**Background**

Road crews, orchards and landscape contractors have banks that are too steep to mow safely on foot or from a ride-on. Dealers want to offer them a tracked, remote-controlled slope mower from the catalogue. It is a petrol-electric hybrid with an 800 mm cut. The operator stands clear of the slope and the machine does the climbing. We expect to sell 400 a year.

**Goals**

- Cut 800 mm wide, with the cutting height set from the transmitter between 30 and 130 mm.
- Work continuously on 25° slopes and climb short banks of 35°.
- Travel at 4 km/h on the level.
- Obey its radio at 150 m.
- Survive driving into a hidden stump at full push, 2,150 N, on the front of the frame or of the mowing deck.

**Constraints**

- At most 1,250 mm long and 1,450 mm wide, to share a small trailer with other tools. At most 750 mm high, to pass under orchard branches.
- At most 250 kg, for the crews' loading ramps.
- A 24 V electrical system, because the crews already own 24 V chargers.
- An emergency stop on the machine, to ISO 13850, must stop travel, lift and engine. Losing the radio must stop travel and engine.
- It works in wet grass, mud and dust, stands out in the rain, and is hosed down.
- Parts that wear out within a season must be replaceable in a farm workshop with ordinary hand tools.
- The works cost should stay below 4,500 euros, with tooling paid off within the first year's machines.

---

**What the slope asks for**

I start with the climb. My running tally of masses comes to about 285 kg, which is already over the limit, so I size for that and not for the wish. On 25°, with 6 % rolling drag, the tracks must pull 285 × 9.81 × (0.423 + 0.054) = 1,330 N. The track's cords run 105 mm from the sprocket's axis, so each side needs 70 N m. A 35° bank needs 91 N m.

A 1 kW, 24 V brushless motor gives 3.2 N m at 50 A. Three spur stages of 17 to 51 teeth make 27:1, and with 7 % loss that is 80 N m for continuous work. The controller's 110 A allows 175 N m for short pulls. A worm box that holds the machine on a slope by itself has an efficiency below 50 %, so it would leave 43 N m at most, too little for 25°. I take spur gears and a spring-applied brake in the motor. At 3,000 rpm the sprocket turns at 111 rpm and carries 11 links of 60 mm each turn, which is 4.4 km/h.

**Where the deck goes**

A deck ahead of the tracks would cut the grass before it is flattened. But the tracks are 1,000 mm long and a pair of rotors needs 400 mm more, which breaks the 1,250 mm limit. So the deck hangs between the tracks. The price is that each track rolls on a strip outside the cut.

One 800 mm blade straight on the engine's shaft would be the cheapest cutter, but at 3,600 rpm its tips would run at 151 m/s. Two rotors of half the size run at 78 m/s with 1:1 belts. Side by side at 388 mm they would collide, so I stagger them by 200 mm fore and aft. Their axes are then 436 mm apart, and the blades miss each other by 19 mm even when they swing on their pivots.

Each rotor carries two swinging blades of 4 mm wear plate, which give way to stones. The spindles run in pairs of sealed 6205 bearings. Each spindle's cogged belt transmits 3 kW at 21 m/s, a pull of 143 N. A sprung jockey wheel keeps 175 N in the slack run, so the belt needs no adjusting.

A vertical-shaft engine puts the pulleys straight over the deck and stays low. The tank stands behind it, not on top. The 9.2 kW are all spoken for: 6.0 kW for the blades, and about 3.1 kW for a 2.5 kW alternator at 80 % efficiency. The alternator's 89 A just cover the 88 A that both track motors draw on 25°.

**Raising 100 kg**

Engine and deck move together, so the belts never change length. Each side has two triangular bell cranks joined by a long link, and an electric actuator pushes the link. At the lowest cut the deck's weight acts at a lever of 83 mm and the actuator, which then slopes, at 49 mm, so it would have to hold 490 N × 83/49 = 830 N. A 250 N gas spring at a lever of 67 mm brings that to about 490 N, against a rating of 1,500 N. The 100 mm stroke gives cuts from 20 to 150 mm. Springs on either side of the actuator's block soften knocks.

A cross shaft would keep both sides level, but it would have to pass through the engine's space. I let the two actuators run in parallel and level themselves at the ends of their stroke. Part-way, the deck can hang slightly askew. To cure that, the actuators need position sensors and each its own reversing relays, by which the board steers them singly.

**Frame and running gear**

At 400 machines a year, pressing or casting tools for a frame would eat the cost target. The frame is therefore laser-cut S235 plate and sawn tube, MIG welded and powder coated. The side walls are 4 mm, but 8 mm where the gearboxes bolt on. The track beams are 5 mm, and hood and electrical box 1.5 mm sheet to save weight. Closed tubes get 4 mm vent holes.

The bumper decides its own wall. A stump in the middle of the 978 mm between its stays gives 2,150 × 0.978/4 = 526 N m. In 30 × 30 × 3 tube that is about 210 MPa, below the steel's 235. A 2 mm wall would yield.

Four wheels a side turn on sealed 6204 bearings. Each wheel is two spun steel cups welded back to back on a turned hub, with a 52 mm gap for the track's 46 mm guide lugs. Spinning needs only a mandrel for each of the two diameters. The front axle slides in slots and is set by two M12 screws, 60 mm back to fit a track and 17 mm ahead as it stretches.

Tracks, gear motors, actuators, engine, alternator, pulleys and belts are catalogue parts. Two 12 V lead batteries supply 24 V. Lithium would be lighter; whether the cost target allows it has still to be priced.

**Wires, water and stopping**

The electrical box sits at the rear, under a lid that opens 120°. A fan blows through it and out by a louvred filter. The switch panel is a tray that drains rearward, and the floor has drain holes. Motor leads are 3 × 6 mm² silicone cable with keyed plugs. Leads to the moving deck lie in loops that unroll with it; the fuel hoses ride on the deck with tank and engine.

The stop button opens one 24 V rail, which feeds the main contactor's coil and the control board's relays. Tracks and lift lose power, the brakes fall in and the ignition is earthed. When the radio link drops, the receiver's fail-safe stops the tracks and the ignition is earthed too.

**Putting it together**

The welded chassis is coated, then the box is filled from above while the bay ahead of it is empty. Wheels, gear motors and lift follow. The deck is built complete on a bench, with engine, belts and blades. It is brought up from below until its four sockets find the hanging rod ends, and four long M12 bolts hold it. Tracks, bumper and harness go on last. For service, two covers lay pulleys and jockeys open, and a hatch under the deck lets new belts pass the engine's shaft.

**Check against the brief**

- Cut width: met by 1 mm, with new blades only. The blades sweep 801 mm. Blades 2 mm shorter would sweep 797 mm and miss the width by 3 mm. Tips wear, so the blades must become a few millimetres longer, for which the 19 mm between them leaves room.
- Cutting height: range met, 20 to 150 mm for the 30 to 130 asked. A level cut in between waits for the position sensors.
- 25° continuous: torque met, 70 of 80 N m. Current missed: lamps, fan, relays and brakes come on top of the tracks' 88 A, so the alternator's 89 A fall short and the batteries drain until the mass is down. Engine and alternator have no reserve in thick grass, so a long climb is to be tested. The engine's maker must confirm its lubrication at a steady 25°.
- 35° banks: torque met, 91 of 175 N m. Grip on wet grass and the engine's lubrication at that tilt are to be tested.
- Speed: met, 4.4 km/h for the 4 asked.
- Radio: the set is rated for 200 m; to be tested on site.
- Stump: missed, on the deck at full push and on the bumper at speed. Under the steady push the bumper bar stays below yield, at about 210 of 235 MPa. That is a thin margin, and a hit at speed is to be tested. At 4.4 km/h the machine brings 285 × 1.22²/2 = 212 J, but the bar springs back from only about 7 J, so it would stay bent. It needs buffers at its stays, still to be sized. At the highest cut the deck's lip stands about 10 mm ahead of the bumper, and a full push there loads each actuator to about 1.5 kN, its whole rating. A hit to one side can take one of them past it. That is to be tested. One side may take it all, 2 × 1.5 = 3 kN, and a little more if the deck's corner is hit, outside the cranks. So the actuators must hold 4 kN, and their posts and cranks be worked out for it.
- Size: met. Length is 1,100 of 1,250 mm with the deck up, width 1,290 of 1,450 mm over the track tensioners, and height 645 of 750 mm, or 683 mm with the transmitter lying on the box.
- Mass: missed, about 285 kg against 250. Chassis and deck, at some 60 kg each, are where to look first. Some 35 of those 120 kg must go, plus what the blade clutch, stronger actuators, buffers and other additions weigh. That takes about a third off every plate and tube, in stronger steel, and whether strength, stiffness and resonance allow it has to be worked out.
- 24 V: met for charging, drive and controls; only the engine's starter takes 12 V, from one of the two batteries. That one ends up emptier than its twin, so a charge balancer must be added.
- Emergency stop and radio loss: the circuit is laid out for both. Its response, the assessment to ISO 13850 and the blades' run-down are to be tested. Stopping the blades alone is missed: there is no clutch, so they turn whenever the engine runs. An electromagnetic clutch with a brake must drive the blades' two belts, but not the alternator's, only while the transmitter commands it, and through a relay on the stop button's rail, which has just 1.5 of its 10 A to spare. It costs mass, room on the engine's 80 mm shaft that has still to be found, and current that the alternator has on 25° only once the machine is down to 250 kg: the tracks then draw 88 × 250/285 = 77 of its 89 A.
- Rain, hosing, mud and dust: to be tested, but first the fan's intake needs a hood and a filter. It has only a wire guard, which lets a jet or dust through to the controllers.
- Workshop repair: met for belts, blades and tracks, which need spanners, hexagon keys and a hook for the jockeys' springs.
- Cost: not costed. Laser-cut weldments, stock drive parts and lead batteries serve it. Quotes for 400 machines, tooling included, have to be set against the 4,500 euros before release.

One more worry is vibration. I estimate that bed and deck resonate near the engine's 60 Hz, so I specify an engine with a balance shaft and bolt the bed's ends to the deck as well. The first machine must be measured at its lowest cut. Before that, the resonance with bolted ends has to be worked out, and the bed's plate and ribs thickened if it still lies near 60 Hz; the engine leaves no room for deeper ribs.

Open points, which the model that follows doesn't have yet:

- Holding up the release: blade clutch, lift actuators with their sensors and relays, mass, blade length, bumper buffers, fan intake, charge balancer, costing.

design.py (build123d, millimetres) builds the pieces and their assembly, and ends with product, the parts list, where each made piece names the folder of its shop programs. Its other words: bodies: what moves as one, the first standing still; joins: how the copies of a body hold; joints: a tree, each at 0 in the pose drawn; stops: copies that meet at the end of a range; loops: pins that close a linkage; couples: gears, screws, belts and cables; rolls: how it runs on the floor; springs: their two ends; cables: drawn only; order: each copy with the way it comes from, and how far; show: about six seconds of the product at work; along: threaded on before the wire is fixed; yearly: how many are made in a year; spec: the ratings, loads, sizes and flows of such a product; drives: what moves each axis. Part 1 of 5:

FILE: design.py
"""Tracked remote-control hybrid slope mower, 800 mm cut. x forward, y to its left, z up."""
import math
from functools import cache

from build123d import *


RIGHT, LEFT = SIDES = (-1, 1)  # sizes across the machine are given from its middle, and hold for both sides
CLEAR = {3: 3.4, 4: 4.5, 5: 5.5, 6: 6.6, 8: 9, 10: 11, 12: 13.5, 20: 20.5}  # clearance holes
CLINCH_HOLE = {3: 4.2, 4: 5.4, 6: 8.7}  # for self-clinching nuts and standoffs
BEARING_GRIP = 0.015  # seats of outer rings are this much under size, M7
VENT = 4  # lets the air out of a tube that is welded shut

# Chassis
WALL_Y, WALL_T, DRIVE_PLATE_T = 452, 4, 8  # inner face of wall and drive plate
WALL_LOW, WALL_TOP, WALL_SEAM, WALL_REAR, WALL_NOSE = 172, 349, -149, -425, 473
WALL_CHIN = [(372, WALL_LOW, 10), (413, 300, 6)]
ARCH_X, ARCH_HALF, ARCH_CROWN, ARCH_SHOULDER, ARCH_TOP = -250, 147, 52, 411, 490
WINDOW_W, WINDOW_LOW, WINDOW_TOP, WINDOW_R = 146, 362, 441, 25
TUBE, TUBE_WALL, TUBE_R = 30, 2, 3
RAIL_IN = WALL_Y - TUBE
RAIL_Y = WALL_Y - TUBE / 2
FRONT_RAIL_H, FRONT_RAIL_Z, FRONT_RAIL_X = 40, 331, (-165, 477)
REAR_RAIL_Z, REAR_RAIL_X = 343, (-515, -360)
FRONT_SILL, REAR_SILL = FRONT_RAIL_Z + FRONT_RAIL_H / 2, REAR_RAIL_Z + TUBE / 2
BRACE_W, BRACE_H, BRACE_WALL = 40, 80, 2.5  # the cross member between the drive plates
HOOP_D, HOOP_R = 20, 60
HOOP = [(-505, REAR_SILL), (-505, 569), (-255, 635), (245, 620), (467, 527), (467, FRONT_SILL)]
HOOP_VENT = 20  # above the rear rail
TOP_BAR_X, TOP_BAR_Z = -222, 633
EARTH_STUD = (304, 291)

# Hood, grille and lamps
SKIN_T = 1.5
HOOD = [(460, 517), (460, 538), (245, 628), (140, 631)]
HOOD_SLOT_W, HOOD_SLOT_RAKE = 8, 35  # the slots' ends lean outward up the slope
HOOD_SLOTS = [(112, [(-258, -56), (-44, 44), (56, 258)]), (94, [(-245, -43), (-31, 31), (43, 245)]), (76, [(-232, -43), (43, 232)])]  # up the slope; from, to
GRILLE_X, GRILLE_TOP = 458.5, 514
GRILLE_SLOTS, GRILLE_PITCH, GRILLE_SLOT_W, GRILLE_SLOT_H = 32, 14.5, 7, 108
LAMP_Y, LAMP_Z, LAMP_D, LAMP_DEEP = 305, 433, 80, 42
LAMP_FOOT, LAMP_BOLT, TAB_T = 48, 26, 3  # the foot below the lamp's axis; its bolt behind the grille

# Bumper
BUMPER_X, BUMPER_Y, BUMPER_Z, BUMPER_END, BUMPER_R = 540, 618, 326, 436, 60
BUMPER_WALL = 3
BUMPER = [(BUMPER_END, -BUMPER_Y), (BUMPER_X, -BUMPER_Y), (BUMPER_X, BUMPER_Y), (BUMPER_END, BUMPER_Y)]
STAY_Y, STAY_REAR, BUMPER_BOLTS = 489, 367, (381, 461)
STAY_SLEEVE_D, STRUT_SLEEVE_D = 17, 14  # sleeves that keep bolts from crushing a tube
CLEAT_REAR, CLEAT_OUT, CLEAT_T, CLEAT_PLAY = 365, 508, 4, 0.5  # the play lets the coated stay slide in; the cleats are welded on a spacer of that size
CLEAT_LOW, CLEAT_TOP = BUMPER_Z - TUBE / 2 - CLEAT_T, BUMPER_Z + TUBE / 2 + CLEAT_PLAY + CLEAT_T

# Track and wheels
TRACK_Y, TRACK_W, LINKS = 540, 150, 38  # a stock track, 150 x 60 x 38
BAND, TREAD, CORD = 14, 13, 7  # the cords lie CORD outside the running face
GUIDE_H, GUIDE_IN, GUIDE_OUT, CORE_H = 24, 9, 23, 8
WHEEL_D, ROLLER_D, CUP_T, CUP_DEEP, CUP_R, CUP_GAP = 150, 140, 3, 32, 9, 52  # the end wheels, and the two between them
WHEELS = [(-400, 102), (-129, 97), (116, 97), (403, 107)]
IDLER = WHEELS[-1]
AXLE_D, AXLE_SHANK, WHEEL_BEARING = 20, 136, (20, 47, 14)  # a short-threaded bolt, so that both 6204 bearings sit on its shank
WHEEL_HUB_L, WHEEL_HUB_D, WHEEL_SEAT_D, WHEEL_HUB_BORE = 110, 60, 57, 42
CUP_HOLE = WHEEL_SEAT_D + 0.5
BEAM_Y, BEAM_T, BEAM_X, BEAM_LOW, BEAM_TOP, BEAM_SLOPE = 610, 5, 438, 62, 173, 5
BEAM_ROOF, BEAM_CORNER = (-324, 277), 28
BEAM_EDGE = 163  # top of the forks at the ends
BEAM_IN = 2 * TRACK_Y - BEAM_Y
BEAM_WINDOWS, BEAM_WINDOW_Z, BEAM_WINDOW_H = [(-295, -175), (-85, 72), (160, 225)], 118, 66  # let mud out between the wheels
FORK = 2 * (BEAM_Y - BEAM_T - TRACK_Y)
STRIP_L, STRIP_W, STRIP_H, STRIP_X, STRIP_Z = 205, 8, 10, 326, (80, 150)
# The weld beads on strips, lugs and gussets are left out
GUSSET_X, GUSSET, GUSSET_T = (-125, 170), 50, 8
SLOT_X = (256, 420)
TENSION, TRACK_TAKE_UP = 60, SLOT_X[1] - IDLER[0]  # the idler slides back to take a new track, and ahead as it stretches
LUG_X, LUG_T, LUG_W, LUG_OUT, SCREW_OUT = 300, 8, 40, 32, 19
ANGLE_T, ANGLE_BACK, ANGLE_FRONT, TENSION_SCREW_L, TENSION_THREAD = 5, 20, 14, 130, 120
SCREW_HOLE = 12.2  # guides a 12 rod
FORK_PLAY = 0.4  # at each leg of the coated fork, until the axle bolt draws it in
IDLER_PLAY = 1  # inside and outside each leg of the welded fork, so that the idler slides in a wide or a narrow one
FLOAT, PLAY = 0.2, 0.5  # end play at each face: of turned pieces, and of folded or welded ones

# Sprocket and gear motor
SPROCKET, TEETH, SPROCKET_T = (-280, 292), 11, 12
SPROCKET_SEAT, TOOTH_TIP, TOOTH_HALF, TOOTH_FOOT = 98, 107, 8, 15
SPROCKET_TURN, TOOTH_PHASE = 77, 7
KIDNEY_R, KIDNEY_W, KIDNEY_ARC = 62, 24, 40
HUB_D, HUB_T, HUB_PCD, HUB_BOSS, HUB_NOSE, HUB_IN, HUB_OUT = 92, 14, 68, 45, 38, 22, 24
SHAFT_D, KEY_W, KEY_H, KEY_SINK, KEYWAY = 25, 8, 7, 4, 3.3  # DIN 6885 key on a 25 shaft
GEAR_LEAN, PINION, GEAR = SPROCKET_TURN, 17, 51  # three spur stages in line, 27:1
STAGES = [(2, -46, -24), (1.5, -62, -48), (1, -75, -64)]  # module, from and to along the shafts
SHAFTS = [sum(m for m, _, _ in STAGES[:k]) * (PINION + GEAR) / 2 for k in range(4)]
GEARBOX_DEEP, GEARBOX_SPLIT, GEARBOX_R, NOSE_D, NOSE_L, GEARBOX_PCD = 86, 50, 62, 66, 62, 96
MOTOR_D, MOTOR_BELL, MOTOR_BODY, MOTOR_TAIL, MOTOR_PCD = 130, 22, 84, 44, 120
CASE_BOSS, OIL_PLUG = (122, -22), (116, 24)  # they look through the drive plate's window
HUB_FACE = TRACK_Y + SPROCKET_T / 2 - WALL_Y  # from the gearbox's face

# Lift
PIVOT_X, PIVOT_Z = (-26, 359), FRONT_RAIL_Z
LINK_ARM, HANGER_ARM = (4, 79), (-100, 22)  # the crank's corners, from its pivot
CRANK_Y, CRANK_T = 372, 8  # its outer face
CRANK_HUB_D, CRANK_HUB_L, JOURNAL_D, PIN_BODY, PIN_COLLAR = 26, 30, 16, 20, 28
CLIP_GROOVE = (15.2, 1.1)  # for a DIN 471 circlip 16 x 1
LINK_Y, LINK, LINK_END, LINK_PIN_D, LINK_SLEEVE_D, LINK_SPARE_X = 412, 25, 16, 12, 19, 60
LINK_Z = PIVOT_Z + LINK_ARM[1]
LINK_X = [x + LINK_ARM[0] for x in PIVOT_X]
HANGER_X, HANGER_Z, HANGER_Y = [x + HANGER_ARM[0] for x in PIVOT_X], PIVOT_Z + HANGER_ARM[1], CRANK_Y - CRANK_T - 10.5
ACTUATOR, ACTUATOR_RANGE, ACTUATOR_BODY, ROD_END_X, ROD_D = (-142, 465), (-55.5, 44.5), 136, 79.5, 20
POST_W, POST_D, POST_TOP, CHEEK_T = 40, 20, 436, 4
LINK_STOP, LINK_STOP_Z = (23, 8, 40), 386  # on the post: the long link meets it 1 mm of cut below the lowest setting
BLOCK_X, BLOCK, BLOCK_W, SADDLE_T, SADDLE_L = 135, 30, 40, 4, 50
SPRING_D, SPRING_WIRE, SPRING_L, SPRING_FREE, SPRING_COILS = 20, 3.5, 38, 41.5, 5.5
SPRING_ROD_L, SPRING_ROD_IN, SPRING_ROD_THREADS = 148, 20, (24, 28)
STRUT_LOW, STRUT_HIGH, STRUT_Y = (4, 334), (287, LINK_Z), 389.8
STRUT_L = math.dist(STRUT_LOW, STRUT_HIGH)
STRUT_OUT, STRUT_STROKE, STRUT_TUBE, STRUT_HOLE = 335, 125, 167, 8.5
STRUT_PIN_L, STRUT_THREAD = 21, 15  # the lower eye's stud ends short of the rear crank, which swings past it

# Deck
DECK_Y, DECK_T, SKIRT_T, SKIRT_LOW = 413, 3, 4, 95
DECK_TOP, DECK_TAIL, DECK_FRONT, DECK_REAR, DECK_STEP, LIP_TOP = 205, 170, 539, -400, (-215, -160), 238
LIP_HOLES, LIP_HOLE_Z = (-350, -235, -118, 0, 118, 235, 350), 227
FLAPS, FLAP_PITCH, FLAP_W, FLAP_T, FLAP_LOW, FLAP_ROD_D = 10, 82.5, 79.5, 2, 97, 8
ROD_DROP, FLAP_ROD_L = 16, 860  # the flaps' rods hang this far under the deck
FRONT_ROD, REAR_ROD = (526, DECK_TOP - DECK_T - ROD_DROP), (-388, DECK_TAIL - DECK_T - ROD_DROP)
ROD_HANGER_Y = [n * FLAP_PITCH for n in (-3, -1, 1, 3)]
DECK_UNDER = DECK_TOP - DECK_T
FOOT_D, FOOT_SOCKET, FOOT_SOCKET_D, FOOT_BOLT, ROD_END_L = 30, 3, 22.5, 120, 50  # the hanger feet take ISO 12240-4 rod ends
FOOT_H, RIB_H, RIB_T = HANGER_Z - ROD_END_L - DECK_TOP, 40, 5
BED_TOP, BED_T, BED_Y, BED_FOOT, BED_X = 258, 4, 258, 38, (-225, 300)
BED_BOLTS = [(x, s * (BED_Y + 23)) for s, xs in ((RIGHT, (275, 165, -95)), (LEFT, (275, 15, -125))) for x in xs]
GUARD_IN, GUARD_FOOT, GUARD_BOLT, GUARD_SLOT = 8, 32, (18, 120), 12  # the belt guards stand inside the bed's ends, and their feet tie it to the deck
GUARD_BOLTS = [(x + way * (GUARD_BOLT[0] - GUARD_IN), s * GUARD_BOLT[1], z) for x, way, z in zip(BED_X, SIDES, (DECK_TAIL, DECK_TOP)) for s in SIDES]
ENGINE_X, ENGINE_PCD, ENGINE_H, ENGINE_SHAFT = 90, 230, 247, 80  # the shaft is the stock 25 x 80 of vertical mower engines
ALTERNATOR_X, ALTERNATOR_EARS, EAR_T = -140, 78, 12
SLACKEN, TAKE_UP = 20, 15  # how far the alternator slides in to take its belt, and out as the belt wears
HATCH_LOBES, HATCH_LAP, HATCH_T = [(ENGINE_X, 0, 72), (-80, 0, 45)], 20, 2  # x, y, radius
SHAFT_GUARD_D, SHAFT_GUARD_L = 40, 36
PULLEY_D, GROOVES = 112, (219, 231, 243)  # SPZ, datum diameter
# The left cutter's drive is given from the engine's axis; the right one is the same, turned half round.
SPINDLE = (100, 194)  # the cuts overlap by 25, and the blades' circles stay 19 apart
SPINDLES = [(ENGINE_X + s * SPINDLE[0], s * SPINDLE[1]) for s in SIDES]
JOCKEY_PIVOT, JOCKEY_WHEEL, JOCKEY_POST, JOCKEY_ANCHOR = (-15, 225), (-13, 129), (-55, 165), (-190, 165)
JOCKEY_D, JOCKEY_HUB_L, JOCKEY_T, JOCKEY_Z, JOCKEY_STUD_L, JOCKEY_THREAD = 71, 26, 5, DECK_TOP + 2, 44.5, 18
SPRING_POST_D, SPRING_POST_H, SPRING_POST_FOOT, HOOK_Z, HOOK_GROOVE = 10, 24, 8, 224, (7, 3)
PULL_D, PULL_WIRE, PULL_COILS, PULL_FREE = 22, 2.8, 21, 97  # the jockey's spring
PULL_HOOK = (HOOK_GROOVE[0] + PULL_WIRE) / 2  # each hook lies round the far side of its post's groove
PULL_L = JOCKEY_POST[0] - JOCKEY_ANCHOR[0] + 2 * PULL_HOOK
BED_NOTCH_X, BED_NOTCH_Y, COVER_LAP, COVER_T = (-45, 150), 165, 10, 1.5  # lays pulley and jockey open, under a cover
COVER_STUDS = [(ENGINE_X + s * x, s * (BED_Y + 22)) for s in SIDES for x in (BED_NOTCH_X[0] + 25, BED_NOTCH_X[1] - 25)]
BED_RIB, BED_RIB_X, BED_RIB_Y, BED_RIB_SKEW = (6, 30), 136, 100, 11  # a frame round the engine, skewed to end beside the notches
SPINDLE_BEARING = (25, 52, 15)  # 6205
DOUBLER_D, DOUBLER_T = 210, 5  # under the deck, round each spindle
HOUSING_L, HOUSING_D, HOUSING_BORE, HOUSING_FLANGE, HOUSING_FLANGE_T, HOUSING_PCD, HOUSING_PILOT = 72, 62, 46, 100, 10, 82, 4
HOUSING_SEAT = DECK_UNDER - DOUBLER_T
HOUSING_TOP = HOUSING_SEAT + HOUSING_PILOT
HOUSING_LOW = HOUSING_TOP - HOUSING_L
SPINDLE_PULLEY_Z, SPINDLE_PULLEY_H = 213, 24
CUT_Z, CUT_R, BLADE_T, BLADE_W, BLADE_PIVOT, BLADE_BUSH_D = 102, 205, 4, 50, 115, 20
CARRIER_Z, CARRIER_T, CARRIER_W, SPIGOT_D, SPIGOT_AF = CUT_Z + BLADE_T + FLOAT, 8, 64, 28, 22
TANK_X, TANK_L, TANK_W, TANK_SEAM, TANK_UP, TANK_DOWN = -146, 172, 300, 505, 60, 58
TANK_LEG_Y, TANK_LEG_W, TANK_LEG_T, TANK_BOLT_Y, TANK_BOLT_X = 158, 100, 3, 180, 32
TANK_GUSSET = (84, 215)  # out from the leg, and up it

# Electrical box
BOX_REAR, BOX_FRONT, BOX_Y, BOX_TOP = -519, -352, RAIL_IN - SKIN_T, 600
BOX_FLOOR = REAR_SILL + SKIN_T
BOX_END = [(-423, 569), (BOX_REAR, 540)]  # its top edge falls toward the rear
LID = [(BOX_FRONT, BOX_TOP), (-415, BOX_TOP), (-523, 567), (-523, 535)]
LID_Y = RAIL_IN - 1
LID_SLOPE = math.degrees(math.atan2(LID[1][1] - LID[2][1], LID[1][0] - LID[2][0]))
LID_WINDOW = (55, -210, 76, 300)  # down the slope, across, length, width
STOP_BUTTON = (50, 20)  # down the slope, across
PANEL_HOLE = 22.5  # for 22 mm panel units, IEC 60947-5-1
HINGE_Y, HINGE_W, HINGE_LEAF, HINGE_T, HINGE_HOLES = 265, 46, 34, 3, (22, 13)
HINGE_AT = (BOX_FRONT + 4, BOX_TOP + 4)
LID_OPEN, LID_STAY_PIVOT, LID_STAY_PIN, LID_STAY_Y, LID_STAY_W, LID_STAY_T = 120, (-410, 588), (-430, 548), 414.2, 17, 2  # inside the left end
LATCH_Y, LATCH_Z, LATCH_HOLES, KEEPER_Z, KEEPER_HOLES = 151, 506, (12, 30), 549, 6
FAN, FAN_SIZE, FAN_T, FAN_HOLES, FAN_LEAD = (-431, 473), 92, 25, 82.5, (-470, 386)  # the standard 92 mm fan frame
FILTER_T = 10
PANEL_Z, PANEL_SPAN, PANEL_FRONT, PANEL_RIM = 550, (-400, -45), -415, (12, 40)  # its rim rises from the rear to the front
BEARER_Y, BEARER_W, PANEL_SCREW_X = (-385, -60), 20, (-500, -432)
FLOOR_DRAINS = [(BOX_FRONT - 14, s * 405) for s in SIDES]
AERIAL, KEY_SWITCH, METER, METER_CUT = (-450, -112), (-448, -170), (-452, -256), (27, 68)
SOCKET_Z = 453
BATTERY, BATTERY_Y, BATTERY_ROD = (77, 181, 167), 160, 195
BOX_X = (BOX_REAR + BOX_FRONT) / 2
BATTERY_BOLTS = [(BOX_X, BATTERY_Y + s * (BATTERY[1] / 2 + 12)) for s in SIDES]
CONTROLLER, CONTROLLER_Y, CONTROLLER_Z, CONTROLLER_HOLES = (46, 170, 90), (-305, -115), 425, 140
BOARD, BOARD_T, BOARD_Y, BOARD_HOLES, STANDOFF = (100, 126), 1.6, 351, (90, 116), 10
BOARD_COVER, BOARD_COVER_T, BOARD_COVER_FOOT = (110, 138, 58), 1, (20, 50)
PLUGS = {"supply": (38, -42), "right actuator": (38, -26), "left actuator": (38, -10), "starter relay": (38, 3), "engine": (38, 15.5), "right lamp": (38, 28), "left lamp": (38, 41),
         "stop": (5, -50), "receiver": (-41, -34), "right controller": (-41, -12), "left controller": (-41, 4), "contactor": (-41, 30), "fan": (-41, 42)}  # on the board
CONTACTOR, FUSE, RECEIVER, STARTER_RELAY, UNIT_HOLES = (-456, -110), (-456, -5), (-456, -300), (-456, -205), 50
GLAND_HOLE, GLAND_H = 20.2, 27  # M20 x 1.5, IEC 62444
GLANDS = {"right motor": (-190, 512), "left motor": (-115, 512), "right sensor": (-228, 512), "left sensor": (-152, 512),
          "right lamp": (-388, 572), "right actuator": (-352, 572), "left lamp": (388, 572), "left actuator": (352, 572),
          "alternator": (2, 450), "minus": (2, 410), "engine": (38, 450), "starter": (38, 410)}  # across, height
TRANSMITTER_X, TRANSMITTER = -360, (90, 236)
CONDUIT_D, PLUG_X = 12, 84
TIES, TIE_NOTCH = [(2, 60), (2, 260), (3, 50), (3, 165), (4, 60)], (8, 2.5)  # which run of the hoop, and how far along it
MOTOR_CABLE_D, SENSOR_CABLE_D, MOTOR_PLUG, SENSOR_PLUG = 13, 7, (-138, 290, 400), (-50, 305, 370)

# Hexagon fasteners: across flats, head, nut, lock nut with its insert, thin nut
HEXAGON = {4: (7, 2.8, 3.2, 5, 2.2), 6: (10, 4, 5.2, 7, 3.2), 8: (13, 5.3, 6.8, 9.2, 4), 10: (16, 6.4, 8.4, 11.4, 5),
           12: (18, 7.5, 10.8, 14.4, 6), 16: (24, 10, 13, 19, 8), 20: (30, 12.5, 18, 24, 10)}
BASE = (Align.CENTER, Align.CENTER, Align.MIN)
HANG = (Align.CENTER, Align.CENTER, Align.MAX)


# Sketches that several pieces share

def outline(corners):
    """A face through corners (x, y) or (x, y, radius)."""
    points = [tuple(c[:2]) for c in corners]
    area = sum(a[0] * b[1] - a[1] * b[0] for a, b in zip(points, points[1:] + points[:1]))
    with BuildSketch() as face:
        Polygon(*(points if area > 0 else points[::-1]), align=None)
        for x, y, radius in (c for c in corners if len(c) > 2 and c[2]):
            fillet(face.vertices().sort_by_distance((x, y, 0))[0], radius)
    return face.sketch


def folded(line, t, r):
    """The section of a sheet folded along line, its thickness to the left, with inside radius r."""
    points = [Vector(p) for p in line]
    lefts = [Vector(a.Y - b.Y, b.X - a.X).normalized() for a, b in zip(points, points[1:])]
    near, far = [], []
    for k, p in enumerate(points):
        a, b = lefts[max(k - 1, 0)], lefts[min(k, len(lefts) - 1)]
        q, turn = p + (a + b) * (t / (1 + a.dot(b))), a.cross(b).Z
        radii = (0, 0) if abs(turn) < 1e-9 else (r + t, r) if turn > 0 else (r, r + t)
        near.append((p.X, p.Y, radii[0]))
        far.append((q.X, q.Y, radii[1]))
    return outline(near + far[::-1])


def half_section(corners):
    """Corners (radius, z) of a round piece, ready to be revolved."""
    return Plane.XZ * outline(corners)


def sleeve_section(outer, bore, length, edge=0.5):
    R, r = outer / 2, bore / 2
    return half_section([(r + edge, 0), (R - edge, 0), (R, edge), (R, length - edge), (R - edge, length), (r + edge, length), (r, length - edge), (r, edge)])


def tube_section(w, h, wall=TUBE_WALL):
    with BuildSketch() as section:
        RectangleRounded(w, h, wall + 1)
        RectangleRounded(w - 2 * wall, h - 2 * wall, 1, mode=Mode.SUBTRACT)
    return section.sketch


def polar(r, angle, centre=(0, 0)):
    return centre[0] + r * math.cos(math.radians(angle)), centre[1] + r * math.sin(math.radians(angle))


def wraps(wheels):
    """For wheels (x, y, radius), listed anticlockwise: the angles at which a band meets and leaves each."""
    leave = [math.degrees(math.atan2(b[1] - a[1], b[0] - a[0]) - math.acos((a[2] - b[2]) / math.dist(a[:2], b[:2])))
             for a, b in zip(wheels, wheels[1:] + wheels[:1])]
    return [(leave[k - 1], leave[k - 1] + (leave[k] - leave[k - 1]) % 360) for k in range(len(wheels))]


def wrapped(wheels, off=0):
    """The face inside a band that is drawn tight round wheels, off outside them."""
    arcs = [[polar(r + off, angle, (x, y)) for angle in (a, (a + b) / 2, b)] for (x, y, r), (a, b) in zip(wheels, wraps(wheels))]
    with BuildSketch() as face:
        with BuildLine():
            for arc, following in zip(arcs, arcs[1:] + arcs[:1]):
                ThreePointArc(*arc)
                Line(arc[2], following[0])
        make_face()
    return face.sketch


def spur_gear(module, teeth):
    """Involute teeth of 20 degrees, the first on +x."""
    pitch = module * teeth / 2
    base, tip, root = pitch * math.cos(math.radians(20)), pitch + module, pitch - 1.25 * module
    unwound = lambda r: math.tan(math.acos(base / r)) - math.acos(base / r)
    half = lambda r: math.degrees((math.pi / 2 - 0.08) / teeth + unwound(pitch) - unwound(max(r, base)))
    radii = [root, pitch - module / 2, pitch + module / 4, tip]
    flank = [(r, -half(r)) for r in radii] + [(r, half(r)) for r in radii[::-1]]
    return outline([polar(r, a + 360 * k / teeth) for k in range(teeth) for r, a in flank])


def roof(y):
    """Height of the track beam's top at y."""
    return BEAM_TOP + (BEAM_Y - y) * math.tan(math.radians(BEAM_SLOPE))


def on_hoop(run, along):
    """The middle of the hoop at a place on one of its runs, with x along it and z away from the bay."""
    a, b = [Vector(x, 0, z) for x, z in HOOP[run:run + 2]]
    way = (b - a).normalized()
    return Plane(a + way * along, x_dir=way, z_dir=(-way.Z, 0, way.X))


def lid_slope(down=0, across=0):
    """The sloping top of the lid, at a place on it."""
    x, z = polar(-down, LID_SLOPE, LID[1])
    return Plane((x, across, z), x_dir=(math.cos(math.radians(LID_SLOPE)), 0, math.sin(math.radians(LID_SLOPE))),
                 z_dir=(-math.sin(math.radians(LID_SLOPE)), 0, math.cos(math.radians(LID_SLOPE))))


def facing(at, way):
    """Puts a piece at a point with its own z along way."""
    return Location(Plane(at, x_dir=(0, 1, 0) if abs(way[0]) > 0.9 else (1, 0, 0), z_dir=way))


def outboard(side, x, y, z):
    return facing((x, side * y, z), (0, side, 0))


def inboard(side, x, y, z):
    return facing((x, side * y, z), (0, -side, 0))


def upright(side, y, t, x=0, z=0):
    """Stands a plate that is drawn in side view with its inner face at y."""
    return Pos(x, side * y + t * (side == LEFT), z) * Rot(90, 0, 0)


UP, DOWN, AHEAD, ASTERN = (0, 0, 1), (0, 0, -1), (1, 0, 0), (-1, 0, 0)
FLIP = Rot(180, 0, 0)


# Chassis: one MIG weldment, powder coated

def make_side_wall():
    with BuildPart() as wall:
        extrude(outline([(WALL_SEAM, WALL_LOW), *WALL_CHIN, (WALL_NOSE, WALL_CHIN[1][1], 4), (WALL_NOSE, WALL_TOP, 4), (WALL_SEAM, WALL_TOP)]), WALL_T)
        with Locations(*[(x, PIVOT_Z) for x in PIVOT_X]):
            Hole(CLEAR[12] / 2)
        with Locations(EARTH_STUD):
            Hole(CLEAR[8] / 2)
    return wall.part


def make_drive_plate():
    front, rear = ARCH_X + ARCH_HALF, ARCH_X - ARCH_HALF
    with BuildPart() as plate:
        extrude(outline([(WALL_REAR, WALL_LOW, 10), (WALL_SEAM, WALL_LOW), (WALL_SEAM, WALL_TOP), (front, WALL_TOP), (front, ARCH_SHOULDER, 20),
                         (ARCH_X + ARCH_CROWN, ARCH_TOP, 20), (ARCH_X - ARCH_CROWN, ARCH_TOP, 20), (rear, ARCH_SHOULDER, 20), (rear, WALL_TOP, 5),
                         (WALL_REAR, WALL_TOP, 5)]), DRIVE_PLATE_T)
        with BuildSketch():
            with Locations((ARCH_X, (WINDOW_LOW + WINDOW_TOP) / 2)):
                RectangleRounded(WINDOW_W, WINDOW_TOP - WINDOW_LOW, WINDOW_R)
            with Locations(SPROCKET):  # pilot and bolts of the gearbox
                Circle(NOSE_D / 2 + 0.25)
                with PolarLocations(GEARBOX_PCD / 2, 4, GEAR_LEAN + 45):
                    Circle(CLEAR[10] / 2)
        extrude(amount=DRIVE_PLATE_T, mode=Mode.SUBTRACT)
    return plate.part


def axle_holes():
    with BuildSketch() as holes:
        with Locations(*WHEELS[:-1]):
            Circle(CLEAR[20] / 2)
        with Locations((sum(SLOT_X) / 2, IDLER[1])):
            SlotCenterToCenter(SLOT_X[1] - SLOT_X[0], CLEAR[20])
    return holes.sketch


def fork_outline(top):
    """Side view of a leg of the track beam, which rises to top under the roof."""
    return outline([(-BEAM_X, BEAM_LOW, BEAM_CORNER), (BEAM_X, BEAM_LOW, BEAM_CORNER), (BEAM_X, BEAM_EDGE, BEAM_CORNER), (BEAM_ROOF[1], BEAM_EDGE),
                    (BEAM_ROOF[1], top), (BEAM_ROOF[0], top), (BEAM_ROOF[0], BEAM_EDGE), (-BEAM_X, BEAM_EDGE, BEAM_CORNER)])


def make_left_track_beam():
    edge = WALL_Y + WALL_T + 0.5
    with BuildPart() as beam:
        extrude(Plane.YZ * folded([(BEAM_Y, BEAM_LOW), (BEAM_Y, BEAM_TOP), (edge, roof(edge))], BEAM_T, BEAM_T), BEAM_X, both=True)
        extrude(Plane.XZ * fork_outline(WALL_TOP), -BEAM_Y, mode=Mode.INTERSECT)
        extrude(Plane.XZ * axle_holes(), -BEAM_Y, mode=Mode.SUBTRACT)
        with Locations(Location((WALL_SEAM + 0.5, edge, roof(edge)), (-BEAM_SLOPE, 0, 0))):  # room for the thicker drive plate
            Box(BEAM_X, 2 * (DRIVE_PLATE_T - WALL_T), 4 * BEAM_T, align=(Align.MAX, Align.CENTER, Align.CENTER), mode=Mode.SUBTRACT)
    return beam.part


def make_right_track_beam():
    return mirror(make_left_track_beam(), Plane.XZ)


def make_beam_plate():  # the inner leg of the beam
    with BuildPart() as plate:
        extrude(fork_outline(roof(BEAM_IN + BEAM_T) - BEAM_T / math.cos(math.radians(BEAM_SLOPE))), BEAM_T)
        with BuildSketch():
            add(axle_holes())
            for start, end in BEAM_WINDOWS:
                with Locations(((start + end) / 2, BEAM_WINDOW_Z)):
                    RectangleRounded(end - start, BEAM_WINDOW_H, 15)
        extrude(amount=BEAM_T, mode=Mode.SUBTRACT)
    return plate.part


def make_guide_strip():
    with BuildPart() as strip:
        Box(STRIP_L, STRIP_W, STRIP_H, align=BASE)
    return strip.part


def make_tension_lug():
    with BuildPart() as lug:
        extrude(outline([(0, -LUG_W / 2), (LUG_OUT + 3, -LUG_W / 2, 6), (LUG_OUT + 3, LUG_W / 2, 6), (0, LUG_W / 2)]), LUG_T)
        with Locations((SCREW_OUT, 0)):
            Hole(CLEAR[12] / 2)
    return lug.part


def make_gusset():
    fall = GUSSET * math.tan(math.radians(BEAM_SLOPE))
    with BuildPart() as gusset:
        extrude(outline([(0, 0), (GUSSET, -fall), (GUSSET, 6 - fall), (6, GUSSET), (0, GUSSET)]), GUSSET_T)
    return gusset.part


def make_front_rail():
    with BuildPart() as rail:
        extrude(Plane.YZ.offset(FRONT_RAIL_X[0]) * tube_section(TUBE, FRONT_RAIL_H), FRONT_RAIL_X[1] - FRONT_RAIL_X[0])
        with Locations(*[Plane.XZ.shift_origin((x, 0, 0)) for x in PIVOT_X]):
            Hole(PIN_BODY / 2)
    return rail.part


def make_rear_rail():
    with BuildPart() as rail:
        extrude(Plane.YZ.offset(REAR_RAIL_X[0]) * tube_section(TUBE, TUBE), REAR_RAIL_X[1] - REAR_RAIL_X[0])
    return rail.part


def cross_tube(w, h, half, wall=TUBE_WALL):
    with BuildPart() as tube:
        extrude(Plane.XZ * tube_section(w, h, wall), half, both=True)
        Cylinder(VENT / 2, h, align=HANG, mode=Mode.SUBTRACT)
    return tube.part


def make_front_cross_rail():
    return cross_tube(TUBE, FRONT_RAIL_H, RAIL_IN)


def make_rear_cross_rail():
    return cross_tube(TUBE, TUBE, RAIL_IN)


def make_cross_member():
    return cross_tube(BRACE_W, BRACE_H, WALL_Y, BRACE_WALL)


def make_top_bar():
    return cross_tube(TUBE, HOOP_D, RAIL_IN)


def make_hoop():
    with BuildPart() as hoop:
        with BuildLine(Plane.XZ) as path:
            FilletPolyline(*HOOP, radius=HOOP_R)
        sweep(Pos(HOOP[0][0], 0, HOOP[0][1]) * tube_section(HOOP_D, TUBE), path.line)
        with Locations(facing((HOOP[0][0], 0, HOOP[0][1] + HOOP_VENT), AHEAD)):
            Cylinder(VENT / 2, HOOP_D, align=BASE, mode=Mode.SUBTRACT)
    return hoop.part


def make_actuator_post():
    with BuildPart() as post:
        extrude(tube_section(POST_W, POST_D), POST_TOP - (FRONT_RAIL_Z - 10))
    return post.part


def make_actuator_cheek():
    low = POST_TOP - ACTUATOR[1] - 25
    with BuildPart() as cheek:
        extrude(outline([(-13, low, 3), (13, low, 3), (13, 14, 12), (-13, 14, 12)]), CHEEK_T)
        Hole(4.1)
    return cheek.part


def make_link_stop():
    with BuildPart() as stop:
        Box(*LINK_STOP, align=(Align.MIN, Align.CENTER, Align.CENTER))
    return stop.part


def make_strut_stud():
    body = RAIL_IN - STRUT_Y - 5 - FLOAT
    tip = body + STRUT_PIN_L
    with BuildPart() as stud:
        revolve(half_section([(0, 0), (7.5, 0), (8, 0.5), (8, body - 0.5), (7.5, body), (4, body), (4, tip - 1), (3, tip), (0, tip)]))
    return stud.part


def make_bumper_cleat():
    reach = CLEAT_OUT - WALL_Y - WALL_T
    with BuildPart() as cleat:
        extrude(outline([(CLEAT_REAR, 0), (WALL_NOSE, 0), (WALL_NOSE, reach, 5), (CLEAT_REAR, reach, 5)]), CLEAT_T / 2, both=True)
        with Locations(*[(x, STAY_Y - WALL_Y - WALL_T) for x in (*BUMPER_BOLTS, sum(BUMPER_BOLTS) / 2)]):
            Hole(CLEAR[10] / 2)
    return cleat.part


def make_hood():
    up = Vector(HOOD[2][0] - HOOD[1][0], 0, HOOD[2][1] - HOOD[1][1]).normalized()
    slope = Plane((HOOD[1][0], 0, HOOD[1][1]), x_dir=up, z_dir=(up.Z, 0, -up.X))
    rake = HOOD_SLOT_W / 2 * math.tan(math.radians(HOOD_SLOT_RAKE))
    with BuildPart() as hood:
        extrude(Plane.XZ * folded(HOOD, SKIN_T, 3), RAIL_IN, both=True)
        with BuildSketch(slope):
            for along, slots in HOOD_SLOTS:
                for start, end in slots:
                    add(outline([(along + d * HOOD_SLOT_W / 2, y + d * math.copysign(rake, y), 1) for y, d in ((start, -1), (start, 1), (end, 1), (end, -1))]))
            with Locations(*[(slope.to_local_coords(on_hoop(*tie).origin).X, s * RAIL_IN) for tie in TIES[2:4] for s in SIDES]):
                Rectangle(TIE_NOTCH[0], 2 * TIE_NOTCH[1])
        extrude(amount=2 * SKIN_T, both=True, mode=Mode.SUBTRACT)
    return hood.part


def make_grille():
    with BuildPart() as grille:
        with BuildSketch():
            with Locations((0, (FRONT_SILL + GRILLE_TOP) / 2 - LAMP_Z)):
                Rectangle(2 * RAIL_IN, GRILLE_TOP - FRONT_SILL)
            with GridLocations(GRILLE_PITCH, 0, GRILLE_SLOTS, 1):
                SlotOverall(GRILLE_SLOT_H, GRILLE_SLOT_W, rotation=90, mode=Mode.SUBTRACT)
            with GridLocations(2 * LAMP_Y, 0, 2, 1):
                Circle(LAMP_D / 2 + 3, mode=Mode.SUBTRACT)
            with Locations(*[(s * RAIL_IN, on_hoop(*TIES[4]).origin.Z - LAMP_Z) for s in SIDES]):
                Rectangle(2 * TIE_NOTCH[1], TIE_NOTCH[0], mode=Mode.SUBTRACT)
        extrude(amount=SKIN_T)
    return grille.part


def make_lamp_tab():
    with BuildPart() as tab:
        extrude(outline([(0, -15), (0, 15), (-LAMP_BOLT - 13, 15, 8), (-LAMP_BOLT - 13, -15, 8)]), TAB_T)
        with Locations((-LAMP_BOLT, 0)):
            Hole(CLEAR[6] / 2)
    return tab.part


# Bumper

def make_bumper_bar():
    with BuildPart() as bar:
        with BuildLine() as path:
            FilletPolyline(*BUMPER, radius=BUMPER_R)
        sweep(Plane.YZ.offset(BUMPER_END) * Pos(-BUMPER_Y, 0) * tube_section(TUBE, TUBE, BUMPER_WALL), path.line)
    return bar.part


def make_bumper_stay():
    with BuildPart() as stay:
        extrude(Plane.YZ.offset(STAY_REAR) * tube_section(TUBE, TUBE), BUMPER_X - TUBE / 2 - STAY_REAR)
        with Locations(*[(x, 0) for x in BUMPER_BOLTS]):
            Hole(STAY_SLEEVE_D / 2)
    return stay.part


def crush_sleeve(hole, bore, length):
    """It is welded through a tube; the welds fill its chamfers and are dressed flush."""
    with BuildPart() as tube:
        Cylinder(hole / 2 - 0.05, length, align=BASE)
        chamfer(tube.edges().filter_by(GeomType.CIRCLE), 1)
        Hole(bore / 2)
    return tube.part


def make_stay_sleeve():
    return crush_sleeve(STAY_SLEEVE_D, CLEAR[10], TUBE)


# Wheels and tensioner

def cup(d):
    with BuildPart() as half:
        revolve(Plane.XZ * folded([(CUP_HOLE / 2, 0), (d / 2, 0), (d / 2, CUP_DEEP)], CUP_T, CUP_R))
    return half.part


def make_wheel_cup():
    return cup(WHEEL_D)


def make_roller_cup():
    return cup(ROLLER_D)


def make_wheel_hub():
    seat, wide = WHEEL_BEARING[1] - BEARING_GRIP, WHEEL_BEARING[2]
    end = WHEEL_HUB_L / 2
    half = [(WHEEL_HUB_D / 2, CUP_GAP / 2), (WHEEL_SEAT_D / 2, CUP_GAP / 2), (WHEEL_SEAT_D / 2, end - 1), (WHEEL_SEAT_D / 2 - 1, end),
            (seat / 2 + 0.7, end), (seat / 2, end - 0.7), (seat / 2, end - wide), (WHEEL_HUB_BORE / 2, end - wide)]
    with BuildPart() as hub:
        revolve(half_section(half + [(r, -z) for r, z in half[::-1]]))
    return hub.part


def sleeve(outer, bore, length, edge=0.5):
    with BuildPart() as piece:
        revolve(sleeve_section(outer, bore, length, edge))
    return piece.part


def make_bearing_spacer():
    return sleeve(27, CLEAR[20], WHEEL_HUB_L - 2 * WHEEL_BEARING[2])


def make_axle_spacer():
    return sleeve(28, CLEAR[20], (FORK - WHEEL_HUB_L) / 2 - FORK_PLAY)


def make_idler_spacer():
    return sleeve(28, CLEAR[20], (FORK - WHEEL_HUB_L) / 2 - IDLER_PLAY)


def make_idler_axle():
    end, r = BEAM_Y - TRACK_Y + IDLER_PLAY, AXLE_D / 2 - 0.02
    half = [(r, end - 0.7), (r - 0.7, end), (5, end), (5, end - 20), (4.25, end - 20), (4.25, end - 25), (0, end - 27.5)]
    with BuildPart() as axle:
        revolve(half_section(half + [(r, -z) for r, z in half[::-1]]))
    return axle.part


def make_tension_angle():
    with BuildPart() as angle:
        extrude(Plane.XZ * folded([(-ANGLE_BACK, LUG_OUT + 1), (-ANGLE_BACK, 0), (ANGLE_FRONT, 0)], ANGLE_T, ANGLE_T), LUG_W / 2, both=True)
        Hole(CLEAR[10] / 2)
        with Locations(facing((-ANGLE_BACK, 0, SCREW_OUT - IDLER_PLAY), AHEAD)):
            Cylinder(SCREW_HOLE / 2, ANGLE_T, align=BASE, mode=Mode.SUBTRACT)
    return angle.part


def make_tension_screw():
    with BuildPart() as screw:
        Cylinder(6, TENSION_SCREW_L, align=BASE)  # M12, plain where it is welded
        chamfer(screw.edges().filter_by(GeomType.CIRCLE), 1.2)
    return screw.part


# Track drive

def make_sprocket():
    root = SPROCKET_SEAT - CORE_H
    foot, tip = math.degrees(math.asin(TOOTH_FOOT / root)), math.degrees(math.asin(TOOTH_HALF / TOOTH_TIP))
    with BuildPart() as sprocket:
        with BuildSketch():
            with BuildLine():
                for k in range(TEETH):
                    a, step = TOOTH_PHASE + 360 * k / TEETH, 360 / TEETH
                    Polyline(polar(root, a - foot), polar(TOOTH_TIP, a - tip), polar(TOOTH_TIP, a + tip), polar(root, a + foot))
                    ThreePointArc(polar(root, a + foot), polar(root, a + step / 2), polar(root, a + step - foot))
            make_face()
            Circle(HUB_BOSS / 2 + 0.15, mode=Mode.SUBTRACT)
        extrude(amount=SPROCKET_T)
        for k in range(4):
            a = 90 * k
            kidney = [polar(KIDNEY_R + KIDNEY_W / 2, a + d * KIDNEY_ARC / 2) for d in (-1, 0, 1)]
            inner = [polar(KIDNEY_R - KIDNEY_W / 2, a + d * KIDNEY_ARC / 2) for d in (1, 0, -1)]
            with BuildSketch():
                with BuildLine():
                    outer_arc, inner_arc = ThreePointArc(*kidney), ThreePointArc(*inner)
                    TangentArc(kidney[2], inner[0], tangent=outer_arc % 1)
                    TangentArc(inner[2], kidney[0], tangent=inner_arc % 1)
                make_face()
            extrude(amount=SPROCKET_T, both=True, mode=Mode.SUBTRACT)
        with PolarLocations(HUB_PCD / 2, 4):
            Hole(CLEAR[10] / 2)
    return sprocket.part


def make_sprocket_hub():
    r = SHAFT_D / 2
    with BuildPart() as hub:
        revolve(half_section([(r + 0.5, -HUB_IN), (HUB_BOSS / 2 - 1, -HUB_IN), (HUB_BOSS / 2, 1 - HUB_IN), (HUB_BOSS / 2, 0), (HUB_D / 2 - 0.5, 0), (HUB_D / 2, 0.5),
                              (HUB_D / 2, HUB_T - 1), (HUB_D / 2 - 1, HUB_T), (HUB_NOSE / 2, HUB_T), (HUB_NOSE / 2, HUB_OUT - 1), (HUB_NOSE / 2 - 1, HUB_OUT),
                              (r + 0.5, HUB_OUT), (r, HUB_OUT - 0.5), (r, 0.5 - HUB_IN)]))
        with PolarLocations(HUB_PCD / 2, 4):
            Hole(CLEAR[10] / 2)
        Box(r + KEYWAY, KEY_W, 4 * HUB_OUT, align=(Align.MIN, Align.CENTER, Align.CENTER), mode=Mode.SUBTRACT)  # DIN 6885 keyway
    return hub.part


# Lift

def make_bell_crank():
    corners = [(0, 0, 20), (*LINK_ARM, 14), (*HANGER_ARM, 15)]
    with BuildPart() as crank:
        extrude(wrapped(corners), CRANK_T)
        extrude(outline([(-13, 20, 5), (-10, 60, 5), (-66, 30, 5)]), CRANK_T, mode=Mode.SUBTRACT)
        for (x, z, _), d in zip(corners, (CRANK_HUB_D - 2 + 0.2, LINK_PIN_D + 0.2, SCREW_HOLE)):
            with Locations((x, z)):
                Hole(d / 2)
    return crank.part


def make_crank_hub():
    R, r = CRANK_HUB_D / 2, JOURNAL_D / 2 + 1
    with BuildPart() as hub:
        revolve(half_section([(r + 0.5, 0), (R - 1.5, 0), (R - 1, 0.5), (R - 1, CRANK_T), (R, CRANK_T), (R, CRANK_HUB_L - 0.5), (R - 0.5, CRANK_HUB_L),
                              (r + 0.5, CRANK_HUB_L), (r, CRANK_HUB_L - 0.5), (r, 0.5)]))
    return hub.part


PIN_COLLAR_L = RAIL_IN - (CRANK_Y - CRANK_T + CRANK_HUB_L) - FLOAT
CLIP_Z = PIN_COLLAR_L + CRANK_HUB_L + 2 * FLOAT


def make_crank_pin():  # it passes through the rail, and its bolt draws it against the side wall
    back, body, collar, r = -TUBE, PIN_BODY / 2 - 0.05, PIN_COLLAR / 2, JOURNAL_D / 2 - 0.03
    root, wide = CLIP_GROOVE[0] / 2, CLIP_GROOVE[1]
    with BuildPart() as pin:
        revolve(half_section([(0, back + 33), (5.1, back + 30), (5.1, back + 25), (6, back + 25), (6, back), (body - 1, back), (body, back + 1), (body, PLAY),
                              (collar - 0.5, PLAY), (collar, PLAY + 0.5), (collar, PIN_COLLAR_L - 0.5), (collar - 0.5, PIN_COLLAR_L), (r, PIN_COLLAR_L),
                              (r, CLIP_Z), (root, CLIP_Z), (root, CLIP_Z + wide), (r, CLIP_Z + wide),
                              (r, CLIP_Z + 3.3), (r - 0.7, CLIP_Z + 4), (0, CLIP_Z + 4)]))
    return pin.part


LINK_PIN_COLLAR = LINK_Y - LINK / 2 - FLOAT - CRANK_Y
LINK_PIN_END = LINK_PIN_COLLAR + LINK + 2 * FLOAT


def welded_pin(plate, collar):
    """It is welded into a plate of that thickness, and carries a link sleeve between its collar and a bolted washer."""
    r, end = LINK_PIN_D / 2 - 0.03, collar + LINK + 2 * FLOAT
    with BuildPart() as pin:
        revolve(half_section([(0, -plate), (r - 0.5, -plate), (r, 0.5 - plate), (r, 0), (9, 0), (9, collar - 0.5), (8.5, collar),
                              (r, collar), (r, end - 0.5), (r - 0.5, end), (4, end), (4, end - 16), (3.4, end - 16), (3.4, end - 20), (0, end - 22)]))
    return pin.part


def make_link_pin():
    return welded_pin(CRANK_T, LINK_PIN_COLLAR)

def make_long_link():
    with BuildPart() as link:
        extrude(Plane.YZ.offset(LINK_X[0] - LINK_END) * tube_section(LINK, LINK), LINK_X[1] - LINK_X[0] + 2 * LINK_END)
        with Locations(*[Plane.XZ.shift_origin((x, 0, 0)) for x in LINK_X]):
            Hole(LINK_SLEEVE_D / 2)
        with Locations(Plane.XZ.shift_origin((STRUT_HIGH[0], 0, 0))):
            Hole(STRUT_SLEEVE_D / 2)
        with Locations(Plane.XZ.shift_origin((LINK_SPARE_X, 0, 0))):
            Hole(STRUT_HOLE / 2)
    return link.part


def make_strut_sleeve():
    return crush_sleeve(STRUT_SLEEVE_D, STRUT_HOLE, LINK)


def make_link_sleeve():
    return sleeve(LINK_SLEEVE_D - 0.1, LINK_PIN_D + 2, LINK)


def make_saddle():
    half, high = BLOCK_W / 2 + PLAY + SADDLE_T, ACTUATOR[1] - LINK_Z - LINK / 2
    with BuildPart() as saddle:
        extrude(Plane.YZ * folded([(-half, high + 16), (-half, 0), (half, 0), (half, high + 16)], SADDLE_T, SADDLE_T), SADDLE_L / 2, both=True)
        fillet(saddle.edges().filter_by(Axis.Y).group_by(Axis.Z)[-1], 20)
        with Locations(Plane.XZ.shift_origin((0, 0, high))):
            Hole(7.2)
    return saddle.part


def make_pivot_block():
    with BuildPart() as block:
        Box(BLOCK, BLOCK_W, BLOCK)
        with Locations(Plane.XZ):
            Hole(5)  # M10 from both sides
        with Locations(Plane.YZ):
            Hole(SCREW_HOLE / 2)
    return block.part


def make_trunnion_sleeve():
    return sleeve(14, 10.2, SADDLE_T + 2 * PLAY, 0.3)


def make_spring_rod():
    with BuildPart() as rod:
        Cylinder(6, SPRING_ROD_L, align=BASE)  # M12 at both ends
        chamfer(rod.edges().filter_by(GeomType.CIRCLE), 1.2)
    return rod.part


def make_cushion_spring():  # 62 N/mm, may be pressed solid; drawn as the tube that its coils fill
    with BuildPart() as spring:
        Cylinder(SPRING_D / 2, SPRING_L, align=BASE)
        Hole(SPRING_D / 2 - SPRING_WIRE)
    return spring.part


# Deck

HATCH_BOLTS = [polar(r + HATCH_LAP / 2, s * angle, (x, y)) for (x, y, r), angle in zip(HATCH_LOBES, (60, 115)) for s in SIDES]


def cutter_side(side, at):
    """Where a point of the cutter's drive lies on that side."""
    return ENGINE_X + side * at[0], side * at[1]


def make_deck_top():
    line = [(DECK_FRONT - DECK_T, LIP_TOP), (DECK_FRONT - DECK_T, DECK_TOP), (DECK_STEP[1], DECK_TOP), (DECK_STEP[0], DECK_TAIL), (DECK_REAR, DECK_TAIL)]
    holes = [(BED_BOLTS, CLEAR[8]), (HATCH_BOLTS, CLINCH_HOLE[6]), (COVER_STUDS, 6), (SPINDLES, 36), ([(x, s * HANGER_Y) for s in SIDES for x in HANGER_X], CLEAR[12]),
             ([cutter_side(s, JOCKEY_PIVOT) for s in SIDES], LINK_PIN_D + 0.2), ([cutter_side(s, JOCKEY_ANCHOR) for s in SIDES], SPRING_POST_FOOT + 0.2)]
    with BuildPart() as deck:
        extrude(Plane.XZ * folded(line, DECK_T, DECK_T), DECK_Y, both=True)
        with BuildSketch(Plane.XY.offset(DECK_TOP)):
            add(wrapped(HATCH_LOBES))
            for spots, d in holes:
                with Locations(*spots):
                    Circle(d / 2)
            with Locations(*SPINDLES):
                with PolarLocations(HOUSING_PCD / 2, 4, 45, rotate=False):  # these hold the bolts' square necks
                    Rectangle(CLEAR[8], CLEAR[8])
        extrude(amount=-DECK_T, mode=Mode.SUBTRACT)
        with BuildSketch(Plane.YZ.offset(DECK_FRONT)):
            with Locations(*[(y, LIP_HOLE_Z) for y in LIP_HOLES]):
                Circle(CLEAR[6] / 2)
        extrude(amount=-DECK_T, mode=Mode.SUBTRACT)
        with Locations(*GUARD_BOLTS):
            Hole(CLEAR[8] / 2, DECK_T)
    return deck.part


def make_spindle_doubler():  # it pilots the spindle's housing
    with BuildPart() as doubler:
        Cylinder(DOUBLER_D / 2, DOUBLER_T, align=BASE)
        Hole(HOUSING_D / 2 + 0.25)
        with PolarLocations(HOUSING_PCD / 2, 4, 45):
            Hole(CLEAR[8] / 2)
    return doubler.part


def make_belt_hatch():  # closes the opening through which the belts are passed under the engine's shaft
    with BuildPart() as hatch:
        extrude(wrapped(HATCH_LOBES, HATCH_LAP), HATCH_T)
        with Locations(*HATCH_BOLTS):
            Hole(CLEAR[6] / 2)
        with Locations((ENGINE_X, 0)):
            Hole(SHAFT_GUARD_D / 2 + 0.1)
    return hatch.part


def make_shaft_guard():  # keeps grass from winding on the end of the engine's shaft
    with BuildPart() as guard:
        Cylinder(SHAFT_GUARD_D / 2, SHAFT_GUARD_L, align=BASE)
        Hole(SHAFT_GUARD_D / 2 - TUBE_WALL)
    return guard.part


def make_jockey_arm():
    with BuildPart() as arm:
        extrude(wrapped([(*JOCKEY_PIVOT, 16), (*JOCKEY_POST, 10), (*JOCKEY_WHEEL, 12)]), JOCKEY_T)
        for at, d in ((JOCKEY_PIVOT, LINK_SLEEVE_D), (JOCKEY_POST, SPRING_POST_FOOT), (JOCKEY_WHEEL, 10)):
            with Locations(at):
                Hole(d / 2 + 0.1)
    return arm.part


JOCKEY_COLLAR = JOCKEY_Z - FLOAT - DECK_TOP
JOCKEY_TOP, JOCKEY_PIN_END = JOCKEY_Z + JOCKEY_T, JOCKEY_Z + LINK + FLOAT
HOOK_HEIGHTS = (HOOK_Z - JOCKEY_TOP, HOOK_Z - DECK_TOP)


def make_jockey_pin():
    return welded_pin(DECK_T, JOCKEY_COLLAR)


def make_jockey_stud():
    with BuildPart() as stud:
        Cylinder(5, JOCKEY_STUD_L, align=BASE)  # M10 at its upper end
        chamfer(stud.edges().filter_by(GeomType.CIRCLE), 1.2)
    return stud.part


def make_spring_post():  # the spring hooks into the lower groove on the arm, and into the upper on the deck
    R, r, root, half = SPRING_POST_D / 2, SPRING_POST_FOOT / 2, HOOK_GROOVE[0] / 2, HOOK_GROOVE[1] / 2
    grooves = [p for z in HOOK_HEIGHTS for p in ((R, z - half), (root, z - half), (root, z + half), (R, z + half))]
    with BuildPart() as post:
        revolve(half_section([(0, -DECK_T), (r - 0.5, -DECK_T), (r, 0.5 - DECK_T), (r, 0), (R, 0), *grooves, (R, SPRING_POST_H - 1), (R - 1, SPRING_POST_H), (0, SPRING_POST_H)]))
    return post.part


def make_jockey_spring():  # 4.2 N/mm, 200 N, which keeps 175 N in the belt's slack run; drawn as the tube that its coils and hooks fill, with an eye for each post
    with BuildPart() as spring:
        Cylinder(PULL_D / 2, PULL_L, align=BASE)
        Hole(PULL_D / 2 - PULL_WIRE)
        with BuildSketch(Plane.XZ):
            with Locations((0, PULL_HOOK), (0, PULL_L - PULL_HOOK)):
                Circle(SPRING_POST_D / 2)
        extrude(amount=PULL_D, both=True, mode=Mode.SUBTRACT)
    return spring.part


def make_deck_rib():  # ties the two hanger feet of a side together
    with BuildPart() as rib:
        Box(HANGER_X[1] - HANGER_X[0] - FOOT_D, RIB_T, RIB_H, align=BASE)
    return rib.part


def make_foot_gusset():  # from a hanger foot out to the skirt
    reach = DECK_Y + SKIRT_T - HANGER_Y - FOOT_D / 2
    with BuildPart() as gusset:
        extrude(outline([(0, 0), (reach, 0), (reach, 6), (6, RIB_H), (0, RIB_H)]), RIB_T)
    return gusset.part


def make_rod_hanger():  # carries the rod between two flaps
    with BuildPart() as hanger:
        extrude(Plane.YZ * folded([(20, ROD_DROP), (0, ROD_DROP), (0, -9)], FLAP_T, FLAP_T), 7, both=True)
        with Locations(Plane.XZ):
            Hole(FLAP_ROD_D / 2 + 0.2)
    return hanger.part


def make_deck_skirt():
    with BuildPart() as skirt:
        extrude(outline([(DECK_REAR, SKIRT_LOW, 5), (DECK_FRONT, SKIRT_LOW, 5), (DECK_FRONT, DECK_TOP, 3), (DECK_STEP[1], DECK_TOP, 6), (DECK_STEP[0], DECK_TAIL, 3),
                         (DECK_REAR, DECK_TAIL, 3)]), SKIRT_T)
        with Locations(FRONT_ROD, REAR_ROD):
            Hole(FLAP_ROD_D / 2 + 0.2)
    return skirt.part


FLAP_CURL, FLAP_EYE = 270, FLAP_ROD_D / 2 + 0.5


def flap(drop):
    """A plate that hangs from its curled top edge."""
    r, R = FLAP_EYE, FLAP_EYE + FLAP_T
    with BuildPart() as plate:
        with BuildSketch(Plane.XZ):
            with BuildLine():
                Polyline((r, 0), (r, -drop), (R, -drop), (R, 0))
                CenterArc((0, 0), R, 0, FLAP_CURL)
                Line(polar(R, FLAP_CURL), polar(r, FLAP_CURL))
                CenterArc((0, 0), r, 0, FLAP_CURL)
            make_face()
        extrude(amount=FLAP_W / 2, both=True)
    return plate.part


def make_front_flap():
    return flap(FRONT_ROD[1] - FLAP_LOW)


def make_rear_flap():
    return flap(REAR_ROD[1] - FLAP_LOW)


def make_hanger_foot():  # its socket finds the hanging rod end, which a bolt from below draws down on it
    R, r, socket, top = FOOT_D / 2, CLEAR[12] / 2, FOOT_SOCKET_D / 2, FOOT_H + FOOT_SOCKET
    with BuildPart() as foot:
        revolve(half_section([(r, 0), (R - 0.5, 0), (R, 0.5), (R, top - 0.5), (R - 0.5, top), (socket + 1.5, top), (socket, top - 1.5), (socket, FOOT_H), (r, FOOT_H)]))
    return foot.part


ENGINE_BOLTS = [polar(ENGINE_PCD / 2, 45 + 90 * k, (ENGINE_X, 0)) for k in range(4)]
ALTERNATOR_BOLTS = [(ALTERNATOR_X, s * ALTERNATOR_EARS) for s in SIDES]
